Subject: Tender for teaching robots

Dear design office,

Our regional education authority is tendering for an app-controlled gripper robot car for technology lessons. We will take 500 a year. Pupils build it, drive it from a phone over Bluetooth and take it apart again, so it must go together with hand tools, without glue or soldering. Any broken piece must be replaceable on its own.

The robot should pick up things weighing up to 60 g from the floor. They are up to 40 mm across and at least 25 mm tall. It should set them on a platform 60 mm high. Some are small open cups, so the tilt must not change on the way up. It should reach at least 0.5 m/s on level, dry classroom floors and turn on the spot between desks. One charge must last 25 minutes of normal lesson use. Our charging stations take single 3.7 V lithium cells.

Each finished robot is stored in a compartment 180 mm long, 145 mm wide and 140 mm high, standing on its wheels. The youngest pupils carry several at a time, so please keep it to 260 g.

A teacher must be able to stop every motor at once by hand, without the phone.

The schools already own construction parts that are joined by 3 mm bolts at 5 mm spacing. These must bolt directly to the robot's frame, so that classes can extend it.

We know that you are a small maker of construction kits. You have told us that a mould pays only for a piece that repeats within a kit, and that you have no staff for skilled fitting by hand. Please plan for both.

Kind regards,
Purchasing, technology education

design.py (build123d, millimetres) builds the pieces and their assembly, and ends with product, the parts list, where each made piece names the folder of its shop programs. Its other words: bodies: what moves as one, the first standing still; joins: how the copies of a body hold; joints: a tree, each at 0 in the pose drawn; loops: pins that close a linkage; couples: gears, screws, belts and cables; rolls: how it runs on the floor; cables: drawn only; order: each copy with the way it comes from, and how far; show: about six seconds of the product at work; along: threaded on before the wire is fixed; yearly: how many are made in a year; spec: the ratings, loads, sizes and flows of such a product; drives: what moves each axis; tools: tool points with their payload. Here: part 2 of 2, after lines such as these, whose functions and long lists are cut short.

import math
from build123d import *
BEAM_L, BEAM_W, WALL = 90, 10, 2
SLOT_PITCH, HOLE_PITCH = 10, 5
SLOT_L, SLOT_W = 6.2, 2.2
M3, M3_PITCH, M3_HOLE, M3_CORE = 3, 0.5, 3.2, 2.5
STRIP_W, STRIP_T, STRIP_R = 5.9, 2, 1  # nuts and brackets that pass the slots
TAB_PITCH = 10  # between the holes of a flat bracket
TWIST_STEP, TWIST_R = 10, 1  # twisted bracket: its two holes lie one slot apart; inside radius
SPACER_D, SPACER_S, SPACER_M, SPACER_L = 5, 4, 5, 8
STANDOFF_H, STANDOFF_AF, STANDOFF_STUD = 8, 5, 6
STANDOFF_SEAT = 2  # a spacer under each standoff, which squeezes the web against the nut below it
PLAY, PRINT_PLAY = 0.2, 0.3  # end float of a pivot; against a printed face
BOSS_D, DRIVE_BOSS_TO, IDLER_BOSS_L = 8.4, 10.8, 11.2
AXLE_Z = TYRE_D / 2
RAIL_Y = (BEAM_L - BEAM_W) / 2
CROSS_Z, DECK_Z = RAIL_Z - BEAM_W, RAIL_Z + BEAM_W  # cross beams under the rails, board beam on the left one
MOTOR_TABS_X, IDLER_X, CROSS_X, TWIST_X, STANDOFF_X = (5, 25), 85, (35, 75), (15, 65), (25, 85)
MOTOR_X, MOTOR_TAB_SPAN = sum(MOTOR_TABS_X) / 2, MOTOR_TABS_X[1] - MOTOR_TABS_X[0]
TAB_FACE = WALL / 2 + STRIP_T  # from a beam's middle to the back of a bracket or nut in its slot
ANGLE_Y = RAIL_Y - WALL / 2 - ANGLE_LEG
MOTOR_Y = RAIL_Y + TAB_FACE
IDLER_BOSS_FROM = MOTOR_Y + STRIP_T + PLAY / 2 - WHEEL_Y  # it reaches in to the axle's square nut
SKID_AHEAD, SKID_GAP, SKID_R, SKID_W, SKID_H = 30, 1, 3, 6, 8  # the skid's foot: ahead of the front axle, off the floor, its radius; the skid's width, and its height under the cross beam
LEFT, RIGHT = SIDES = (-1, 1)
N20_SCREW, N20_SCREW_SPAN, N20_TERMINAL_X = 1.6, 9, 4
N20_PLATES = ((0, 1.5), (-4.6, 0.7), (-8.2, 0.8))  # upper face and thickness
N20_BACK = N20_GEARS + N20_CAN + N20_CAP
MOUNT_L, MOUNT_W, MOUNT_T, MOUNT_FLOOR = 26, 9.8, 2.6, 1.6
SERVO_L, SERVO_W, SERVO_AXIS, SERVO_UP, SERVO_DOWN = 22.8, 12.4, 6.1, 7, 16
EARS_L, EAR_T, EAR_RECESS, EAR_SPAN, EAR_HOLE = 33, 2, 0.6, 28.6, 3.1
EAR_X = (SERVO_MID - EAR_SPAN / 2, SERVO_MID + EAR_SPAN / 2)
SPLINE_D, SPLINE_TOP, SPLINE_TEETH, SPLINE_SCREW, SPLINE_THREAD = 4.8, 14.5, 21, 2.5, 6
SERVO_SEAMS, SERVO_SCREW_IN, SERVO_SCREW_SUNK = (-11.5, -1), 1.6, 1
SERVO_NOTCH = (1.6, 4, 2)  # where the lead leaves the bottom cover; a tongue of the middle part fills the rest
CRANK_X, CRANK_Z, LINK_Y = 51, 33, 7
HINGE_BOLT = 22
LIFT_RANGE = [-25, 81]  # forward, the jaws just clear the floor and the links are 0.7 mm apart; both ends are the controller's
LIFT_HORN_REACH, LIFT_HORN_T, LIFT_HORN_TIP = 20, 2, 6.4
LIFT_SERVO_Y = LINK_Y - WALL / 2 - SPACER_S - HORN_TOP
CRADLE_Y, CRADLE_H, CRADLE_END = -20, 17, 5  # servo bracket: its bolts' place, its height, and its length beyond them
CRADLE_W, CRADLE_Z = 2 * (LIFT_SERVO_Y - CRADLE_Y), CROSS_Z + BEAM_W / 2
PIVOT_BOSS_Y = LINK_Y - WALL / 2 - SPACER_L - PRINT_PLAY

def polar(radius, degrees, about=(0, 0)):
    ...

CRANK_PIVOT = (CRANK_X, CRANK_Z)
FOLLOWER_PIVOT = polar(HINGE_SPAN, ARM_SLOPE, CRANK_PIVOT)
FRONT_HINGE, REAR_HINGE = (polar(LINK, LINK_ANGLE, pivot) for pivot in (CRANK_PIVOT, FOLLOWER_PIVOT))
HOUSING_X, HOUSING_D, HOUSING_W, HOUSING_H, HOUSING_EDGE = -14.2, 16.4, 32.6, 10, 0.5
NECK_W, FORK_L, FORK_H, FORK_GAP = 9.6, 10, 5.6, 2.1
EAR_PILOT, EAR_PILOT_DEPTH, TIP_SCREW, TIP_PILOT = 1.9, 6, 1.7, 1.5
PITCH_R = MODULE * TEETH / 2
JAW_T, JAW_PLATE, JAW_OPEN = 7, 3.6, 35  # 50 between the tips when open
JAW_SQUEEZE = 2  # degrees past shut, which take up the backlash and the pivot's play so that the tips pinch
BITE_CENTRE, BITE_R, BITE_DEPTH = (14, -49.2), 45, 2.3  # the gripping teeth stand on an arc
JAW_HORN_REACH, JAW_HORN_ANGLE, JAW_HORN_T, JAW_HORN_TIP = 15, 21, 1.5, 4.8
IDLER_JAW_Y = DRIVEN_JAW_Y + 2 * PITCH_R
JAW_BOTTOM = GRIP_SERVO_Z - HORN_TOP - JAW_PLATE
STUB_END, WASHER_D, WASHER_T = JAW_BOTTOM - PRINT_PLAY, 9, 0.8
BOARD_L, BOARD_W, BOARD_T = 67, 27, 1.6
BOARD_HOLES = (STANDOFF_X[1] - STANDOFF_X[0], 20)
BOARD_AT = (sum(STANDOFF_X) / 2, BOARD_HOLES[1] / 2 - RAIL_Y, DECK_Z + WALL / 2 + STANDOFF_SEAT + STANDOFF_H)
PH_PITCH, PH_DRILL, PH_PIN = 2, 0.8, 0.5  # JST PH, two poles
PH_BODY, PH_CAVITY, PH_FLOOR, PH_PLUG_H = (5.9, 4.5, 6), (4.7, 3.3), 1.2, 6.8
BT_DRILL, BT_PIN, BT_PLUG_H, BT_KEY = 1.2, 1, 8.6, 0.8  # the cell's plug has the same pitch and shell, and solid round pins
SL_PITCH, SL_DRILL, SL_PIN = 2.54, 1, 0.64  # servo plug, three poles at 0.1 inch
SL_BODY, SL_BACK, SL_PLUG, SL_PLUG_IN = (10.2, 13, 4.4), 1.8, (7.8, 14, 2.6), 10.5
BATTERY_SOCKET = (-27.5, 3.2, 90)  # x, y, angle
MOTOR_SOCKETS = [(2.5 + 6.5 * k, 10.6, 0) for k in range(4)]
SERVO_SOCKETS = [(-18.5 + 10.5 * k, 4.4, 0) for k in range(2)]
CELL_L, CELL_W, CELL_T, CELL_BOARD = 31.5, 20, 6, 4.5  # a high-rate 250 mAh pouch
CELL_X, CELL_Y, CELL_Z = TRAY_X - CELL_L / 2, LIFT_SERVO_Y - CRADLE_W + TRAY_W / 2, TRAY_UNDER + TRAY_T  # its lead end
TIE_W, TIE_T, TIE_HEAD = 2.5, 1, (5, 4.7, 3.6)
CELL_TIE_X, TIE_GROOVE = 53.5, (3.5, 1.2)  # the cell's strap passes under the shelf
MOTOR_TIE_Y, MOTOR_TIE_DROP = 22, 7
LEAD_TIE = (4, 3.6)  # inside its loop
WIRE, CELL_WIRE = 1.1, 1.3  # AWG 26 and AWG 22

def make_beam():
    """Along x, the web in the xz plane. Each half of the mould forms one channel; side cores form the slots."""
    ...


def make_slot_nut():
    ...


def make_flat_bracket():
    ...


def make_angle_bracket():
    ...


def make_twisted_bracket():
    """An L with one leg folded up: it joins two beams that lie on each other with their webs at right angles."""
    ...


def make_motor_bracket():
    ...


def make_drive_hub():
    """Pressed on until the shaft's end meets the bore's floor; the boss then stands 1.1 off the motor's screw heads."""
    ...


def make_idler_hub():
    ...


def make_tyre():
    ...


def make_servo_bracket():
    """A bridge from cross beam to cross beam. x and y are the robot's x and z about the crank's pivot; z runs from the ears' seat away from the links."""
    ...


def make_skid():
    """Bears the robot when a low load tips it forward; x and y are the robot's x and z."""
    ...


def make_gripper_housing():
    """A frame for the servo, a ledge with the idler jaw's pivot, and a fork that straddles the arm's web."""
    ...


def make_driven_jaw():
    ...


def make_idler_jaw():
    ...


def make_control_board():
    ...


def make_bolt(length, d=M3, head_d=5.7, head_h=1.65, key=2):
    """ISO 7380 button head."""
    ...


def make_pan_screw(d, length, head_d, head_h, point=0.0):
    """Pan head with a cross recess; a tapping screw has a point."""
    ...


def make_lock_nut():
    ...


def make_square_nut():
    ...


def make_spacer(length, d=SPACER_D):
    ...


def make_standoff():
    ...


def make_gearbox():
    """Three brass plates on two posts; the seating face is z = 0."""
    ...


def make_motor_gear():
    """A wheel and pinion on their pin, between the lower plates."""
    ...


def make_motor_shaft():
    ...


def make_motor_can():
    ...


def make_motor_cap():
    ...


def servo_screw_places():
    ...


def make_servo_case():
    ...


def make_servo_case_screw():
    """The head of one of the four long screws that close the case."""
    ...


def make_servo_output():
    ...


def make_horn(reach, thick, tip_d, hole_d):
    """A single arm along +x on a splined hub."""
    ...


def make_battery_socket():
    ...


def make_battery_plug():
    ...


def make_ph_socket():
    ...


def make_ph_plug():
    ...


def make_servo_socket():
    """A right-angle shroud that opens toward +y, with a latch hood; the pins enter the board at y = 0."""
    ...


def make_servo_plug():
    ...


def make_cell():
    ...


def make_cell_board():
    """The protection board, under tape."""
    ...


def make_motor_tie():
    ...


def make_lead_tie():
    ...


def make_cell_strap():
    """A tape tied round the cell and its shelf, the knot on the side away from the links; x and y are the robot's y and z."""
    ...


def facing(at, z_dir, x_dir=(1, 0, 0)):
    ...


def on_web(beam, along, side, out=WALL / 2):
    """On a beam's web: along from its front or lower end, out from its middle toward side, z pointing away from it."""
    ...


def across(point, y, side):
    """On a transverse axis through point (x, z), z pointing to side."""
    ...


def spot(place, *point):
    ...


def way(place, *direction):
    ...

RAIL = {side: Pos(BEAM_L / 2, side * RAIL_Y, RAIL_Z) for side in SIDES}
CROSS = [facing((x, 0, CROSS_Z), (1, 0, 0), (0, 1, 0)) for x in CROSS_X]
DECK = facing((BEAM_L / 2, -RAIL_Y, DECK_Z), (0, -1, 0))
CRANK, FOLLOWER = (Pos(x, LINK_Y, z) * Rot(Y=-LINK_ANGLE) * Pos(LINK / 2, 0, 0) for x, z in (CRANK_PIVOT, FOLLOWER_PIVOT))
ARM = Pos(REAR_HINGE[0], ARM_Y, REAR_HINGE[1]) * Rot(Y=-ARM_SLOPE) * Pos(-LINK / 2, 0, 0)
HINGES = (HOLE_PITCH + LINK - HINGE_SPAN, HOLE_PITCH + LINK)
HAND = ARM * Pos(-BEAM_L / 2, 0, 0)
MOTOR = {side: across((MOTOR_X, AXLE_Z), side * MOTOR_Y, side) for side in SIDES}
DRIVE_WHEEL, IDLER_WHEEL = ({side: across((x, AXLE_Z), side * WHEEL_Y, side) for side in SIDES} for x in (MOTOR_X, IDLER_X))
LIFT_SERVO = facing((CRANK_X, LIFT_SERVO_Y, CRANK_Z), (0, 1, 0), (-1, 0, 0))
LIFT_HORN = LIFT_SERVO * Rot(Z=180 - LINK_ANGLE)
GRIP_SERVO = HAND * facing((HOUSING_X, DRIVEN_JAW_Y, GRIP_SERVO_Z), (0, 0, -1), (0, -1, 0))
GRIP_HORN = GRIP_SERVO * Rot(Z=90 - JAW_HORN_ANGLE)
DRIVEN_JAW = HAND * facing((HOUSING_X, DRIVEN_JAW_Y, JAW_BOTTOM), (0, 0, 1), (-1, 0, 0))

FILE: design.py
IDLER_JAW = HAND * facing((HOUSING_X, IDLER_JAW_Y, JAW_BOTTOM + JAW_T), (0, 0, -1), (-1, 0, 0))
STUB = HAND * facing((HOUSING_X, IDLER_JAW_Y, STUB_END), (0, 0, -1))
BOARD = Pos(*BOARD_AT)
(CELL_SOCKET, *PH_SOCKET), SERVO_SOCKET = ([BOARD * Pos(x, y, BOARD_T) * Rot(Z=angle) for x, y, angle in row] for row in ([BATTERY_SOCKET, *MOTOR_SOCKETS], SERVO_SOCKETS))
CELL = Pos(CELL_X, CELL_Y, CELL_Z)
TIE_RISE = WALL / 2 + SLOT_W + LEAD_TIE[1] / 2  # a lead tie passes through a slot and over the flange's edge
TIE_REACH = BEAM_W / 2 - WALL + LEAD_TIE[0] / 2
CROSS_TIE_Y, DECK_TIE_X = -10, 45
LEAD_TIE_AT = [facing((CROSS_X[0] - TIE_REACH, CROSS_TIE_Y, CROSS_Z + TIE_RISE), (0, 1, 0), (-1, 0, 0)),
               facing((DECK_TIE_X, -RAIL_Y - TIE_REACH, DECK_Z + TIE_RISE), (-1, 0, 0), (0, -1, 0)),
               BOARD * facing((BOARD_HOLES[0] / 2 + TIE_T + LEAD_TIE[0] / 2, BOARD_HOLES[1] / 2, BOARD_T / 2), (0, 1, 0))]
FLIP = Rot(X=180)
ABOVE, BELOW, FRONT = (0, 0, 1), (0, 0, -1), (-1, 0, 0)
FROM_LEFT, FROM_RIGHT = (0, LEFT, 0), (0, RIGHT, 0)
HAND_UP, HAND_DOWN, HAND_FRONT = way(HAND, 0, 0, 1), way(HAND, 0, 0, -1), way(HAND, -1, 0, 0)

if __name__ == "__main__":
    beam, slot_nut, flat_bracket, angle_bracket, twisted_bracket = make_beam(), make_slot_nut(), make_flat_bracket(), make_angle_bracket(), make_twisted_bracket()
    motor_bracket, drive_hub, idler_hub, tyre = make_motor_bracket(), make_drive_hub(), make_idler_hub(), make_tyre()
    bolt = {length: make_bolt(length) for length in (6, 8, 10, 16, 20, HINGE_BOLT, 25, 45)}
    spacer = {length: make_spacer(length) for length in (STANDOFF_SEAT, SPACER_S, SPACER_M, SPACER_L)}
    lock_nut, square_nut, standoff = make_lock_nut(), make_square_nut(), make_standoff()
    motor_screw, ear_screw = make_pan_screw(N20_SCREW, 3, 3.2, 1.3), make_pan_screw(2.2, 6.5, 4.2, 1.8, 1.7)
    gearbox, motor_gear, motor_shaft, motor_can, motor_cap = make_gearbox(), make_motor_gear(), make_motor_shaft(), make_motor_can(), make_motor_cap()
    servo_case, servo_case_screw, servo_output = make_servo_case(), make_servo_case_screw(), make_servo_output()
    ph_socket, ph_plug, servo_socket, servo_plug = make_ph_socket(), make_ph_plug(), make_servo_socket(), make_servo_plug()
    motor_tie, lead_tie = make_motor_tie(), make_lead_tie()
    tabs_x, half = (*MOTOR_TABS_X, IDLER_X), BEAM_L / 2

    assembly = Compound(children=[
        # left and right rail, front and rear cross beam, board beam, crank, follower, arm
        *[place * beam for place in (RAIL[LEFT], RAIL[RIGHT], *CROSS, DECK, CRANK, FOLLOWER, ARM)],  # Beam
        # tabs under the rails
        *[on_web(RAIL[s], x, s) * Pos(0, s * TAB_PITCH / 2, 0) * flat_bracket for s in SIDES for x in tabs_x],  # Flat bracket
        *[on_web(RAIL[s], x, -s) * slot_nut for s in SIDES for x in tabs_x],  # Slot nut
        *[on_web(RAIL[s], x, s, TAB_FACE) * bolt[6] for s in SIDES for x in tabs_x],  # Bolt M3x6
        # wheel drives
        *[MOTOR[s] * gearbox for s in SIDES],  # Motor gearbox
        *[MOTOR[s] * Pos(k * 2.6, k * 2, N20_PLATES[2][0]) * motor_gear for s in SIDES for k in SIDES],  # Motor gear
        *[MOTOR[s] * motor_can for s in SIDES],  # Motor can
        *[MOTOR[s] * motor_cap for s in SIDES],  # Motor end cap
        *[MOTOR[s] * motor_shaft for s in SIDES],  # Motor shaft
        *[MOTOR[s] * motor_bracket for s in SIDES],  # Motor bracket
        *[MOTOR[s] * Pos(k * N20_SCREW_SPAN / 2, 0, MOUNT_FLOOR) * motor_screw for s in SIDES for k in SIDES],  # Motor screw
        *[across((x, AXLE_Z), s * (MOTOR_Y - STRIP_T), -s) * slot_nut for s in SIDES for x in MOTOR_TABS_X],  # Slot nut
        *[across((x, AXLE_Z), s * (MOTOR_Y + MOUNT_FLOOR), s) * bolt[6] for s in SIDES for x in MOTOR_TABS_X],  # Bolt M3x6
        *[facing((MOTOR_X, s * MOTOR_TIE_Y, AXLE_Z), (0, -1, 0)) * motor_tie for s in SIDES],  # Motor tie
        *[DRIVE_WHEEL[s] * drive_hub for s in SIDES],  # Drive hub
        *[place[s] * tyre for place in (DRIVE_WHEEL, IDLER_WHEEL) for s in SIDES],  # Tyre
        # idlers
        *[across((IDLER_X, AXLE_Z), s * (MOTOR_Y - STRIP_T), -s) * bolt[20] for s in SIDES],  # Bolt M3x20
        *[across((IDLER_X, AXLE_Z), s * MOTOR_Y, s) * square_nut for s in SIDES],  # Square nut
        *[IDLER_WHEEL[s] * idler_hub for s in SIDES],  # Idler hub
        *[IDLER_WHEEL[s] * Pos(Z=IDLER_BOSS_FROM + z) * spacer[SPACER_M] for s in SIDES for z in (0, IDLER_BOSS_L - SPACER_M)],  # Spacer 5
        *[IDLER_WHEEL[s] * Pos(Z=IDLER_BOSS_FROM + IDLER_BOSS_L + PLAY / 2) * lock_nut for s in SIDES],  # Lock nut
        # corners of the frame
        *[facing((x, s * (RAIL_Y - WALL / 2), CROSS_Z + WALL / 2), (0, 0, 1), (0, s, 0)) * angle_bracket for s in SIDES for x in CROSS_X],  # Angle bracket
        *[on_web(RAIL[s], x, s) * slot_nut for s in SIDES for x in CROSS_X],  # Slot nut
        *[on_web(RAIL[s], x, -s, TAB_FACE) * bolt[6] for s in SIDES for x in CROSS_X],  # Bolt M3x6
        *[on_web(place, half + s * ANGLE_Y, -1) * slot_nut for s in SIDES for place in CROSS],  # Slot nut
        *[on_web(place, half + s * ANGLE_Y, 1, TAB_FACE) * bolt[6] for s in SIDES for place in CROSS],  # Bolt M3x6
        # board beam and board
        *[facing((x, -MOTOR_Y, DECK_Z - WALL / 2), (0, 0, -1), (0, -1, 0)) * twisted_bracket for x in TWIST_X],  # Twisted bracket
        *[on_web(RAIL[LEFT], x, RIGHT) * slot_nut for x in TWIST_X],  # Slot nut
        *[on_web(RAIL[LEFT], x, LEFT, TAB_FACE) * bolt[6] for x in TWIST_X],  # Bolt M3x6
        *[on_web(DECK, x - TWIST_STEP, 1) * slot_nut for x in TWIST_X],  # Slot nut
        *[on_web(DECK, x - TWIST_STEP, -1, TAB_FACE) * bolt[6] for x in TWIST_X],  # Bolt M3x6
        *[on_web(DECK, x, -1) * slot_nut for x in STANDOFF_X],  # Slot nut
        *[on_web(DECK, x, 1) * spacer[STANDOFF_SEAT] for x in STANDOFF_X],  # Spacer 2
        *[on_web(DECK, x, 1, WALL / 2 + STANDOFF_SEAT) * standoff for x in STANDOFF_X],  # Standoff
        BOARD * make_control_board(),  # Control board
        *[Pos(x, -RAIL_Y, BOARD_AT[2] + BOARD_T) * bolt[6] for x in STANDOFF_X],  # Bolt M3x6
        CELL_SOCKET * make_battery_socket(),  # Battery socket
        CELL_SOCKET * make_battery_plug(),  # Battery plug
        *[place * ph_socket for place in PH_SOCKET],  # Two-pole socket
        *[place * ph_plug for place in PH_SOCKET[:2]],  # Two-pole plug
        *[place * servo_socket for place in SERVO_SOCKET],  # Servo socket
        *[place * servo_plug for place in SERVO_SOCKET],  # Servo plug
        # servos: lift, gripper
        *[place * servo_case for place in (LIFT_SERVO, GRIP_SERVO)],  # Servo case
        *[place * Pos(x, y, SERVO_SCREW_SUNK - SERVO_DOWN) * servo_case_screw for place in (LIFT_SERVO, GRIP_SERVO) for x, y in servo_screw_places()],  # Servo case screw
        *[place * servo_output for place in (LIFT_HORN, GRIP_HORN)],  # Servo output
        # lift
        across(CRANK_PIVOT, LIFT_SERVO_Y, LEFT) * Rot(Z=180) * make_servo_bracket(),  # Servo bracket
        *[LIFT_SERVO * Pos(x, 0, EAR_T) * bolt[8] for x in EAR_X],  # Bolt M3x8
        *[on_web(place, half + CRADLE_Y, -1) * slot_nut for place in CROSS],  # Slot nut
        *[Pos(x, CRADLE_Y, CRADLE_Z + CRADLE_H) * bolt[25] for x in CROSS_X],  # Bolt M3x25
        LIFT_HORN * make_horn(LIFT_HORN_REACH, LIFT_HORN_T, LIFT_HORN_TIP, M3_HOLE),  # Lift horn
        *[on_web(CRANK, HOLE_PITCH + r, LEFT) * spacer[SPACER_S] for r in (0, LIFT_HORN_REACH)],  # Spacer 4
        on_web(CRANK, HOLE_PITCH, RIGHT) * make_bolt(12, SPLINE_SCREW, 4.7, 1.4, 1.5),  # Crank screw
        on_web(CRANK, HOLE_PITCH + LIFT_HORN_REACH, RIGHT) * slot_nut,  # Slot nut
        on_web(CRANK, HOLE_PITCH + LIFT_HORN_REACH, LEFT, WALL / 2 + SPACER_S + LIFT_HORN_T) * bolt[10],  # Bolt M3x10
        across(FOLLOWER_PIVOT, LIFT_SERVO_Y - CRADLE_W, LEFT) * bolt[45],  # Bolt M3x45
        across(FOLLOWER_PIVOT, PIVOT_BOSS_Y, RIGHT) * spacer[SPACER_L],  # Spacer 8
        *[on_web(ARM, x, RIGHT) * spacer[SPACER_L] for x in HINGES],  # Spacer 8
        *[on_web(ARM, x, LEFT) * bolt[HINGE_BOLT] for x in HINGES],  # Bolt M3x22
        *[across(pin, LINK_Y + WALL / 2, RIGHT) * spacer[SPACER_S] for pin in (FOLLOWER_PIVOT, FRONT_HINGE, REAR_HINGE)],  # Spacer 4
        *[across(pin, LINK_Y + WALL / 2 + SPACER_S, RIGHT) * lock_nut for pin in (FOLLOWER_PIVOT, FRONT_HINGE, REAR_HINGE)],  # Lock nut
        # gripper
        HAND * make_gripper_housing(),  # Gripper housing
        on_web(ARM, HOLE_PITCH, RIGHT, NECK_W / 2) * bolt[10],  # Bolt M3x10
        on_web(ARM, HOLE_PITCH, LEFT, TAB_FACE) * square_nut,  # Square nut
        *[GRIP_SERVO * Pos(x, 0, EAR_RECESS) * FLIP * ear_screw for x in EAR_X],  # Ear screw
        GRIP_HORN * make_horn(JAW_HORN_REACH, JAW_HORN_T, JAW_HORN_TIP, TIP_SCREW + 0.1),  # Jaw horn
        DRIVEN_JAW * make_driven_jaw(),  # Driven jaw
        DRIVEN_JAW * Pos(*polar(JAW_HORN_REACH, JAW_HORN_ANGLE), JAW_PLATE + JAW_HORN_T) * make_pan_screw(TIP_SCREW, 5, 4, 1.6),  # Horn tip screw
        DRIVEN_JAW * FLIP * make_bolt(8, SPLINE_SCREW, 4.7, 1.4, 1.5),  # Jaw screw
        IDLER_JAW * make_idler_jaw(),  # Idler jaw
        STUB * make_spacer(WASHER_T, WASHER_D),  # Pivot washer
        STUB * Pos(Z=WASHER_T) * make_pan_screw(2.9, 9.5, 5.5, 2.4, 2.3),  # Pivot screw
        # skid under the front cross beam
        facing((0, 0, 0), FROM_LEFT) * make_skid(),  # Skid
        on_web(CROSS[0], half, 1) * slot_nut,  # Slot nut
        facing((CROSS_X[0], 0, CROSS_Z - BEAM_W / 2 - SKID_H), BELOW) * bolt[16],  # Bolt M3x16
        # supply and ties
        CELL * make_cell(),  # Cell
        CELL * make_cell_board(),  # Cell board
        facing((CELL_TIE_X, 0, 0), (1, 0, 0), (0, 1, 0)) * make_cell_strap(),  # Cell strap
        *[place * lead_tie for place in LEAD_TIE_AT],  # Lead tie
    ])


def each(name, *numbers):
    return [f"{name}-{n}" for n in numbers]


def made(folder, material, finish, **more):
    return {"folder": folder, "material": material, "finish": finish, **more}


def bought(name, material, finish, grams, **more):
    return {"bought": name, "material": material, "finish": finish, "grams": grams, **more}


def thread(d, pitch, start, end, male=False):
    return {"male": male, "d": d, "pitch": pitch, "from": start, "to": end}


def hinge(name, on, moves, at, axis, **more):
    return {"name": name, "type": "hinge", "on": on, "moves": moves, "at": at, "axis": axis, **more}


def put(copies, side=None, travel=15, **more):
    return {"put": copies, **({"from": side, "travel": travel} if side else {}), **more}


# ======== Wiring ========
# Rail BAT: the cell, 3.7 V and good for 7.5 A, by AWG 22 leads and a 9 A plug to J1 and a resettable fuse that holds 3.5 A and trips at 7. Pulling that plug stops every drive.
#   It gives 0.6 A on average, 3.1 A while the robot grips, holds the arm out and turns, and 5.6 A at 3.15 V for moments when all four drives are at their peak.
# Rail 6V: step-up converter on the board, 2.8 A (6.2 A from the cell at its lowest limit); it feeds the four bridges and both servo sockets, 2 x 0.5 + 2 x 0.8 = 2.6 A at most.
#   A suppressor diode takes the motors' braking energy and holds the rail under 7.4 V.
# Rail 3V3: regulator on the board, from the cell, 50 mA; it feeds the radio controller and the light bar.
# Left and right gearmotor: 0.3 A when the tyre slips; bridges U4 and U5 chop starts and stalls at 0.5 A, by a red and black pair each to J2 and J3 (2 A). J4 and J5 are spare.
# Gripper and lift servo: 0.8 A at stall, each with its own driver and potentiometer, by a three-wire lead to J6 and J7 (3 A).
RED_BLACK, SERVO_COLOURS = ("#c4222a plastic", "black plastic"), ("#f58a1f plastic", "#d8351f plastic", "#6b3a2c plastic")
X, Y, Z = Vector(1, 0, 0), Vector(0, 1, 0), Vector(0, 0, 1)


def lead(colours, *stations, d=WIRE):
    """Wires side by side. A station is a point, the step from wire to wire there, and optionally the heading and the body."""
    points = [Vector(s[0]) for s in stations]
    through = []
    for k, (_, step, heading, body) in enumerate((*s, *(None, "frame")[len(s) - 2:]) for s in stations):
        heading = Vector(heading) if heading else (points[k + 1] - points[k]).normalized() + (points[k] - points[k - 1]).normalized()
        through.append((body, points[k], Vector(step), tuple(heading.normalized())))
    return [{"d": d, "finish": colour, "through": [[body, tuple(at + step * (n - (len(colours) - 1) / 2)), heading] for body, at, step, heading in through]}
            for n, colour in enumerate(colours)]


def into_ph(socket):
    return spot(socket, 0, 0, PH_FLOOR + PH_PLUG_H - 2), way(socket, PH_PITCH, 0, 0), -Z


def into_servo_socket(socket):
    back = SL_BACK + SL_BODY[1] - SL_PLUG_IN + SL_PLUG[1]
    return [(spot(socket, 0, y, SL_BODY[2] / 2), X * SL_PITCH, -Y) for y in (back, back - 2)]


def from_motor(side):
    """From the two solder tags, back under the can and through its tie."""
    tag, out = MOTOR_Y - N20_BACK - 1.5, Y * side
    return [((MOTOR_X, side * tag, AXLE_Z), X * -2 * N20_TERMINAL_X, -out), ((MOTOR_X, side * (tag - 3.4), AXLE_Z - 3), X * -4.6),
            ((MOTOR_X, side * tag, AXLE_Z - 5.9), X * -1.2, out), ((MOTOR_X, side * 23.5, AXLE_Z - 5.9), X * -1.2, out)]


CABLES = [
    *lead(RED_BLACK, *from_motor(RIGHT), ((11.5, 27.8, 13.8), Y * -1.2), ((8.2, 22.5, 12), (1, 0, -0.7)), ((14, 11, 14.5), (0.6, 0, -1)), ((24, -1, 21.5), (0, 0, -1.3)),
          ((29, -7.5, 26), Z * -1.2, -Y), ((29, -11.5, 26), Z * -1.2, -Y), ((28.5, -15.5, 31), Y * -1.2), ((28, -14.5, 45), Y * -1.2), ((29.5, -14.5, 60), (0.8, -0.9, 0)),
          ((40, -15, 71), (0.5, -1, 0.5)), ((57, -17.5, 72), (0.7, -0.5, 1)), (spot(PH_SOCKET[1], 0, 0, 10), X * PH_PITCH, -Z), into_ph(PH_SOCKET[1])),
    *lead(RED_BLACK, *from_motor(LEFT), ((19.5, -28.5, 16), Y * -1.2), ((26.5, -25.5, 18.5), X * 1.2), ((26.8, -18, 28.5), X * 1.2), ((25.8, -14.5, 45), X * 1.2), ((28, -13, 59), (1, 0.7, 0)),
          ((39, -13, 68), (0.3, 1, 0.5)), ((51.5, -17, 69.5), (0.6, 0.7, 0.8)), (spot(PH_SOCKET[0], 0, 0, 10), X * PH_PITCH, -Z), into_ph(PH_SOCKET[0])),
    *lead(RED_BLACK[::-1], (spot(CELL, 0, 2.6, CELL_T / 2 + 1.1), Y * -2, -X), ((36, -14.6, 46.6), (0.6, -1.5, 0)), ((29.5, -20.5, 48), (0.6, -1.4, 0)), ((21, -19.5, 49.5), Y * -1.4),
          ((16.5, -18.5, 57), Y * -1.4), ((20.5, -22.5, 69), Y * -1.5), (spot(CELL_SOCKET, 0, 0, PH_FLOOR + BT_PLUG_H + 1.5), Y * -PH_PITCH, -Z),
          (spot(CELL_SOCKET, 0, 0, PH_FLOOR + BT_PLUG_H - 2), Y * -PH_PITCH, -Z), d=CELL_WIRE),
    *lead(SERVO_COLOURS, (spot(LIFT_SERVO, SERVO_AXIS - SERVO_NOTCH[0], 0, SERVO_NOTCH[2] / 2 - SERVO_DOWN), Z * -WIRE, -X), ((40, -29, 33.5), Z * -WIRE), ((28, -31, 41), (-0.7, 0, -0.9)),
          ((21, -33.5, 49), Z * -WIRE), ((18.5, -41, 49.7), Z * -WIRE), ((22.5, -47, 49), Z * -WIRE), ((32, -47.5, 47.3), Z * -WIRE),
          ((42.5, -45.9, 46.35), Z * -WIRE, X), ((47.5, -45.9, 46.35), Z * -WIRE, X), ((60, -46.5, 45.8), Z * -WIRE), ((76, -46.5, 48.5), Z * -WIRE),
          ((87, -45.5, 49.7), Z * -WIRE), ((91, -37, 51.5), Z * -WIRE), ((89.2, -24, 53.3), Z * -WIRE, Y), ((89.2, -16.5, 53.3), Z * -WIRE, Y),
          ((83, -11.5, 52.5), Z * -WIRE), ((68, -12, 51.3), Y * WIRE), ((54, -12, 50.6), (0.4, 1, 0)), ((47.3, -7, 49.2), X * 1.8, Y), ((47, -3.4, 52.7), X * 2.2, Z),
          *into_servo_socket(SERVO_SOCKET[1])),
    *lead(SERVO_COLOURS, (spot(GRIP_SERVO, SERVO_AXIS - 0.8, 0, SERVO_NOTCH[2] - SERVO_DOWN), way(HAND, WIRE, 0, 0), HAND_UP, "arm"),
          ((-19.8, -15.8, 123), (1, 0.4, 0.2), None, "arm"), ((-14.5, -19.5, 124), (0.3, 1.05, -0.1), None, "arm"), ((-4, -19, 120), Y * WIRE, None, "arm"), ((9, -18, 113.5), Y * WIRE, None, "arm"),
          ((37, -14, 87.5), Y * WIRE, None, "crank"), ((55, -11, 67.5), Y * WIRE), ((50, -10, 62.5), Y * WIRE), ((35, -9.5, 66), Y * WIRE), ((23, -8, 69.5), Y * WIRE),
          ((19.5, -5, 64.5), Y * WIRE), ((25, -4.5, 62), Y * WIRE), ((32.5, -4.5, 63.5), (0.4, 0.5, 1)), ((36.3, -3.4, 59.8), X * 2, -Z), *into_servo_socket(SERVO_SOCKET[0])),
]

# ======== Order of assembly ========
NUTS_IN_BEAM = {1: (1, 2, 3, 11, 12, 19, 20), 2: (4, 5, 6, 13, 14), 3: (15, 17, 25, 28), 4: (16, 18, 26), 5: (21, 22, 23, 24), 6: (27,)}  # pushed in flush, between the slots' ribs


def rail_steps(n, side, name):
    """Rail n with its nuts, tabs, corner brackets, motor and idler axle."""
    out, inward = (0, side, 0), (0, -side, 0)
    tabs, pair = (3 * n - 2, 3 * n - 1, 3 * n), (2 * n - 1, 2 * n)
    motor = [put([f"Motor {part}-{n}" for part in ("gearbox", "can", "end cap", "shaft")] + each("Motor gear", *pair)),
             put(each("Motor bracket", n), out), put(each("Motor screw", *pair), out), put(each("Motor tie", n), in_place="tied")]
    return {"group": name, "steps": [
        put(each("Beam", n)), put(each("Slot nut", *NUTS_IN_BEAM[n]), ABOVE), put(each("Flat bracket", *tabs), BELOW), put(each("Bolt M3x6", *tabs), out),
        put(each("Angle bracket", *pair), BELOW), put(each("Bolt M3x6", *(10 + k for k in pair)), inward),
        {"group": f"{name} motor", "steps": motor}, put([f"@{name} motor"], path=[(0, side, 0), (0, 0, -20)]),
        put(each("Slot nut", *(6 + k for k in pair)), BELOW), put(each("Bolt M3x6", *(6 + k for k in pair)), out),
        put(each("Bolt M3x20", n), inward, 25), put(each("Square nut", n), out, 20)]}


def cross_steps(n, name):
    return {"group": name, "steps": [put(each("Beam", 2 + n)), put(each("Slot nut", *NUTS_IN_BEAM[2 + n]), FRONT)]}


def wheel_steps(n, side):
    out, inward = (0, side, 0), (0, -side, 0)
    return [{"group": f"drive wheel {n}", "steps": [put(each("Drive hub", n)), put(each("Tyre", n), out, 20)]}, put([f"@drive wheel {n}"], out, 20),
            {"group": f"idler wheel {n}", "steps": [put(each("Idler hub", n)), put(each("Spacer 5", 2 * n - 1), inward), put(each("Spacer 5", 2 * n), out), put(each("Tyre", 2 + n), out, 20)]},
            put([f"@idler wheel {n}"], out, 20), put(each("Lock nut", n), out)]


def servo_unit(n):
    return [f"Servo case-{n}", f"Servo output-{n}", *each("Servo case screw", *range(4 * n - 3, 4 * n + 1))]


SOCKETS = ["Battery socket-1", *each("Two-pole socket", 1, 2, 3, 4), *each("Servo socket", 1, 2)]
ORDER = [
    rail_steps(2, RIGHT, "right rail"), put(["@right rail"]),
    cross_steps(1, "front cross beam"), put(["@front cross beam"], BELOW), cross_steps(2, "rear cross beam"), put(["@rear cross beam"], BELOW),
    put(each("Bolt M3x6", 17, 18), ABOVE),
    # the corner brackets go on the loose rails, and the frame is closed from above before the lift goes on, so that a straight driver reaches every bolt
    rail_steps(1, LEFT, "left rail"), put(["@left rail"], ABOVE, 30), put(each("Bolt M3x6", 15, 16), ABOVE),
    put(["Skid-1"], BELOW), put(["Bolt M3x16-1"], BELOW, 20),
    {"group": "lift", "steps": [
        put(["Servo bracket-1"]), put(servo_unit(1), FROM_RIGHT, 25), put(each("Bolt M3x8", 1, 2), FROM_RIGHT),
        # the cell goes in before the links, from their side, where its leads pass over the pocket's sill
        put(["Cell-1", "Cell board-1"], FROM_RIGHT, 25), put(["Cell strap-1"], in_place="tied"),
        put(["Bolt M3x45-1"], FROM_LEFT, 50), put(["Spacer 8-1"], FROM_RIGHT, 25), put(["Beam-7"], FROM_RIGHT, 20), put(["Spacer 4-3"], FROM_RIGHT), put(["Lock nut-3"], FROM_RIGHT),
        {"group": "crank", "steps": [put(["Beam-6"]), put(["Slot nut-27"], way(CRANK, 0, 0, 1)), put(each("Spacer 4", 1, 2), FROM_LEFT), put(["Lift horn-1"], FROM_LEFT), put(["Bolt M3x10-1"], FROM_LEFT)]},
        put(["@crank"], FROM_RIGHT), put(["Crank screw-1"], FROM_RIGHT),
        {"group": "arm", "steps": [put(["Beam-8"]), put(each("Bolt M3x22", 1, 2), FROM_LEFT, 25), put(each("Spacer 8", 2, 3), FROM_RIGHT, 20)]},
        put(["@arm"], FROM_LEFT, 20), put(each("Spacer 4", 4, 5), FROM_RIGHT), put(each("Lock nut", 4, 5), FROM_RIGHT)]},
    put(["@lift"], ABOVE, 30), put(each("Bolt M3x25", 1, 2), ABOVE, 28),
    {"group": "board beam", "steps": [put(["Beam-5"]), put(each("Slot nut", *NUTS_IN_BEAM[5]), FROM_LEFT), put(each("Twisted bracket", 1, 2), BELOW),
                                      put(each("Bolt M3x6", 21, 22), BELOW), put(each("Spacer 2", 1, 2), ABOVE), put(each("Standoff", 1, 2), ABOVE)]},
    put(["@board beam"], ABOVE), put(each("Bolt M3x6", 19, 20), FROM_LEFT),
    *wheel_steps(1, LEFT), *wheel_steps(2, RIGHT),
    {"group": "gripper", "steps": [
        put(["Gripper housing-1"]), put(servo_unit(2), HAND_UP, 20), put(each("Ear screw", 1, 2), HAND_UP, 25),
        {"group": "driven jaw", "steps": [put(["Driven jaw-1"]), put(["Jaw horn-1"], HAND_UP), put(["Horn tip screw-1"], HAND_UP)]},
        put(["@driven jaw"], HAND_DOWN), put(["Jaw screw-1"], HAND_DOWN),
        put(["Idler jaw-1"], HAND_DOWN), put(["Pivot washer-1"], HAND_DOWN), put(["Pivot screw-1"], HAND_DOWN)]},
    put(["@gripper"], HAND_FRONT), put(["Square nut-3"], FROM_LEFT), put(["Bolt M3x10-2"], FROM_RIGHT),
    {"group": "board", "steps": [put(["Control board-1"]), put(SOCKETS, ABOVE), put(each("Servo plug", 1, 2), FROM_RIGHT)]},
    put(["@board"], ABOVE), put(each("Bolt M3x6", 23, 24), ABOVE),
    put(each("Two-pole plug", 1, 2), ABOVE), put(each("Lead tie", 1, 2, 3), in_place="tied"), put(["Battery plug-1"], ABOVE),
]

N20 = "micro metal gear motor N20, 75:1 gearbox, 6 V, 400 rpm, 0.155 N m and 1.6 A at stall"
SERVO = "mini servo 13 g, metal gears, M2.5 horn screw, ears for M3, 180 degrees of travel, 4.8 to 7.4 V; at 6 V 55 rpm, 0.35 N m and 0.8 A at stall"
LIPO = "lithium polymer pouch cell 602030, high-rate, 3.7 V, 250 mAh, 30 C, with protection board"
TIE = "cable tie 2.5 x 100, nylon, 80 N"
BLACK, WHITE = "black plastic", "white plastic"
SIDE_NAMES = ((1, LEFT, "left"), (2, RIGHT, "right"))
FORWARD = (0, -1, 0)  # the axis about which wheels and links turn forward

product = {
    "name": "Totem Bot, app-controlled robot car",
    "yearly": 500,
    "pieces": {
        "Beam": made("beam", "ABS", BLACK),
        "Slot nut": made("slot_nut", "steel DC01", "zinc steel", threads=[thread(M3, M3_PITCH, (0, 0, 0), (0, 0, STRIP_T))]),
        "Flat bracket": made("flat_bracket", "aluminium 5052-H32", "aluminium"),
        "Angle bracket": made("angle_bracket", "aluminium 5052-H32", "aluminium"),
        "Twisted bracket": made("twisted_bracket", "steel DC01", "zinc steel"),  # steel takes the tight bend
        "Motor bracket": made("motor_bracket", "PETG", BLACK),
        "Servo bracket": made("servo_bracket", "PETG", BLACK),
        "Gripper housing": made("gripper_housing", "PETG", BLACK),
        "Driven jaw": made("driven_jaw", "PETG", BLACK),
        "Idler jaw": made("idler_jaw", "PETG", BLACK),
        "Skid": made("skid", "PETG", BLACK),
        "Drive hub": made("drive_hub", "PA6", WHITE),
        "Idler hub": made("idler_hub", "PA6", WHITE),
        "Tyre": made("tyre", "rubber NR", "black rubber"),
        "Control board": made("control_board", "FR4", "white"),
        **{f"Bolt M3x{length}": {"bought": f"ISO7380 M3x{length}", "finish": "zinc steel"} for length in (6, 10, 16, 20, HINGE_BOLT, 25)},
        "Bolt M3x45": bought("button head bolt M3 x 45", "steel", "zinc steel", 2.3, threads=[thread(M3, M3_PITCH, (0, 0, 0), (0, 0, -45), True)]),
        # a plain bolt, which forms its own thread in the printed bracket
        "Bolt M3x8": bought("button head bolt M3 x 8", "steel", "zinc steel", 0.6, threads=[thread(M3, -M3_PITCH, (0, 0, 0), (0, 0, -8), True)]),
        "Crank screw": {"bought": "ISO7380 M2.5x12", "finish": "zinc steel"},
        "Jaw screw": {"bought": "ISO7380 M2.5x8", "finish": "zinc steel"},
        "Motor screw": {"bought": "ISO7045 M1.6x3", "finish": "zinc steel"},
        "Ear screw": {"bought": "TAPPING 2.2x6.5", "finish": "blackened steel"},
        "Horn tip screw": bought("flanged pan head screw 1.7 x 5, thread-forming, blunt", "steel", "zinc steel", 0.2, threads=[thread(TIP_SCREW, -0.6, (0, 0, 0), (0, 0, -5), True)]),
        "Pivot screw": {"bought": "TAPPING 2.9x9.5", "finish": "zinc steel"},
        "Pivot washer": bought("large washer for M3, 3.2 x 9 x 0.8", "steel", "zinc steel", 0.35),
        "Lock nut": {"bought": "ISO10511 M3", "finish": "zinc steel"},
        "Square nut": bought("square nut M3, 5.5 x 5.5 x 2", "steel", "zinc steel", 0.37, threads=[thread(M3, M3_PITCH, (0, 0, 0), (0, 0, STRIP_T))]),
        **{f"Spacer {length}": bought(f"round nylon spacer {length} long, bore 3.2, outside 5", "pa6", "natural white nylon", 0.013 * length) for length in (STANDOFF_SEAT, SPACER_S, SPACER_M, SPACER_L)},
        "Standoff": bought("male-female hexagon standoff M3 x 8 + 6, 5 across flats, nylon", "pa6", BLACK, 0.2,
                           threads=[thread(M3, M3_PITCH, (0, 0, 0), (0, 0, -STANDOFF_STUD), True), thread(M3, M3_PITCH, (0, 0, STANDOFF_H), (0, 0, STANDOFF_H - STANDOFF_STUD))]),
        "Motor gearbox": bought(N20, "brass", "brass", 2.6, threads=[thread(N20_SCREW, 0.35, (s * N20_SCREW_SPAN / 2, 0, 0), (s * N20_SCREW_SPAN / 2, 0, -N20_PLATES[0][1])) for s in SIDES]),
        "Motor gear": bought(N20, "steel", "steel", 0.2),
        "Motor can": bought(N20, "steel", "zinc steel", 5.4),
        "Motor end cap": bought(N20, "pa6", BLACK, 0.3),
        "Motor shaft": bought(N20, "steel", "steel", 1.3),
        "Servo case": bought(SERVO, "pa6, glass-filled", BLACK, 12),
        "Servo case screw": bought(SERVO, "steel", "nickel", 0.05),
        "Servo output": bought(SERVO, "brass", "brass", 0.7, threads=[thread(SPLINE_SCREW, 0.45, (0, 0, SPLINE_TOP), (0, 0, SPLINE_TOP - SPLINE_THREAD))]),
        "Lift horn": bought("servo horn, single arm 20, 21-tooth spline", "pom", WHITE, 0.5),
        "Jaw horn": bought("servo horn, single arm 15, 21-tooth spline", "pom", WHITE, 0.3),
        "Battery socket": bought("BT2.0 board socket for 1S cells, 2 poles, keyed, solid 1 mm pins, 9 A", "pa66", WHITE, 0.25),
        "Battery plug": bought("BT2.0 plug for 1S cells, 2 poles, keyed, 9 A", "pa66", WHITE, 0.25),
        "Two-pole socket": bought("JST PH board socket B2B-PH-K, 2 poles, 2 A", "pa66", WHITE, 0.15),
        "Two-pole plug": bought("JST PH plug PHR-2 with crimp contacts, 2 A", "pa66", WHITE, 0.1),
        "Servo socket": bought("shrouded right-angle board socket, 3 poles, 2.54 pitch, 3 A", "pa66", BLACK, 0.6),
        "Servo plug": bought("servo plug with crimp contacts, 3 poles, 2.54 pitch, 3 A", "pa66", BLACK, 0.4),
        "Cell": bought(LIPO, "foil pouch, lithium polymer", "silver foil", 6),
        "Cell board": bought(LIPO, "circuit board under polyimide tape", "yellow tape", 0.5),
        "Cell strap": bought("woven nylon tape 3 x 0.5, 200 long, ends sealed", "pa66", BLACK, 0.2, flexible=True),
        "Motor tie": bought(TIE + ", cut short", "pa66", BLACK, 0.15, flexible=True),

        "Lead tie": bought(TIE + ", cut to the head", "pa66", BLACK, 0.1, flexible=True),
    },
    "bodies": {
        "frame": [],
        **{f"{name} wheel": [f"Motor shaft-{n}", f"Drive hub-{n}", f"Tyre-{n}"] for n, _, name in SIDE_NAMES},
        **{f"{name} idler": [f"Idler hub-{n}", f"Tyre-{2 + n}", *each("Spacer 5", 2 * n - 1, 2 * n)] for n, _, name in SIDE_NAMES},
        "crank": ["Beam-6", "Servo output-1", "Lift horn-1", "Spacer 4-1", "Spacer 4-2", "Crank screw-1", "Slot nut-27", "Bolt M3x10-1"],
        "follower": ["Beam-7"],
        "arm": ["Beam-8", *each("Bolt M3x22", 1, 2), *each("Spacer 8", 2, 3), *each("Spacer 4", 4, 5), *each("Lock nut", 4, 5), "Gripper housing-1", "Bolt M3x10-2", "Square nut-3",
                "Servo case-2", *each("Servo case screw", 5, 6, 7, 8), *each("Ear screw", 1, 2), "Pivot washer-1", "Pivot screw-1"],
        "driven jaw": ["Driven jaw-1", "Servo output-2", "Jaw horn-1", "Horn tip screw-1", "Jaw screw-1"],
        "idler jaw": ["Idler jaw-1"],
    },
    "joins": [  # "press" on the drive hubs is their crush ribs; the shaft's flat carries the torque
        *[[f"Drive hub-{n}", f"{other}-{n}", "press"] for n in (1, 2) for other in ("Motor shaft", "Tyre")],
        *[[f"Idler hub-{n}", other, "press"] for n in (1, 2) for other in (f"Tyre-{2 + n}", *each("Spacer 5", 2 * n - 1, 2 * n))],
        *[[nut, f"Beam-{n}", "press"] for n, numbers in NUTS_IN_BEAM.items() for nut in each("Slot nut", *numbers)],
        *[[socket, "Control board-1", "solder"] for socket in SOCKETS],
        # plugs hold by their spring contacts and pull out by hand
        ["Battery plug-1", "Battery socket-1", "press"],
        *[[f"{kind} plug-{n}", f"{kind} socket-{n}", "press"] for kind in ("Two-pole", "Servo") for n in (1, 2)],
        *[[f"Motor tie-{n}", f"Motor can-{n}", "tie"] for n in (1, 2)],
        ["Cell board-1", "Cell-1", "solder"],  # sold so, on its tabs and under tape
        ["Cell strap-1", "Cell-1", "tie"], ["Cell strap-1", "Servo bracket-1", "tie"],
        ["Lead tie-1", "Beam-3", "tie"], ["Lead tie-2", "Beam-5", "tie"], ["Lead tie-3", "Control board-1", "tie"],
    ],
    "joints": [
        *[hinge(f"{name} wheel", "frame", f"{name} wheel", spot(DRIVE_WHEEL[side]), FORWARD) for _, side, name in SIDE_NAMES],
        *[hinge(f"{name} idler", "frame", f"{name} idler", spot(IDLER_WHEEL[side]), FORWARD) for _, side, name in SIDE_NAMES],
        hinge("lift", "frame", "crank", (CRANK_X, LINK_Y, CRANK_Z), FORWARD, range=LIFT_RANGE),
        hinge("follower pivot", "frame", "follower", (FOLLOWER_PIVOT[0], LINK_Y, FOLLOWER_PIVOT[1]), FORWARD),
        hinge("front hinge", "crank", "arm", (FRONT_HINGE[0], LINK_Y, FRONT_HINGE[1]), FORWARD),
        hinge("grip", "arm", "driven jaw", spot(DRIVEN_JAW), HAND_UP, range=[-JAW_SQUEEZE, JAW_OPEN]),
        hinge("idler jaw", "arm", "idler jaw", spot(IDLER_JAW), HAND_UP),
    ],
    "loops": [{"between": ["arm", "follower"], "at": (REAR_HINGE[0], LINK_Y, REAR_HINGE[1]), "axis": FORWARD}],
    "couples": [{"follows": "idler jaw", "drive": "grip", "ratio": -1, "between": ["Idler jaw-1", "Driven jaw-1"]}],
    "drives": [  # speed is the free speed at 6 V, 0.9 m/s on the floor; a wheel's peak is at its bridge's 0.5 A, 1.4 times what slips the tyre, and a servo's is at stall
        *[{"joint": f"{name} wheel", "by": [f"Motor gearbox-{n}", f"Motor shaft-{n}"], "rated": 0.03, "peak": 0.045, "speed": 2400} for n, _, name in SIDE_NAMES],
        {"joint": "lift", "by": ["Servo case-1", "Servo output-1"], "rated": 0.12, "peak": 0.35, "speed": 330},
        {"joint": "grip", "by": ["Servo case-2", "Servo output-2"], "rated": 0.12, "peak": 0.35, "speed": 330},
    ],
    "tools": [{"on": "Gripper housing-1", "at": spot(DRIVEN_JAW, BITE_CENTRE[0] + 10, -PITCH_R, JAW_T / 2), "payload_kg": 0.06}],
    "rolls": {"along": FRONT, "wheels": [[f"{name} {kind}", f"Tyre-{n + k}"] for k, kind in ((0, "wheel"), (2, "idler")) for n, _, name in SIDE_NAMES]},
    "cables": CABLES,
    "order": ORDER,
    "show": [
        {"move": {"lift": 80, "grip": JAW_OPEN}, "seconds": 1.2}, {"move": {"roll": 70}, "seconds": 1}, {"move": {"grip": 8}, "seconds": 0.6},
        {"move": {"lift": -15}, "seconds": 1.2}, {"move": {"roll": 0}, "seconds": 1}, {"move": {"lift": 50}, "seconds": 0.7},
        {"move": {"grip": JAW_OPEN}, "seconds": 0.4}, {"move": {"lift": 0, "grip": 0}, "seconds": 0.8},
    ],
    "spec": {"grams": 239, "volts": 3.7, "run_hours": 0.42},
}
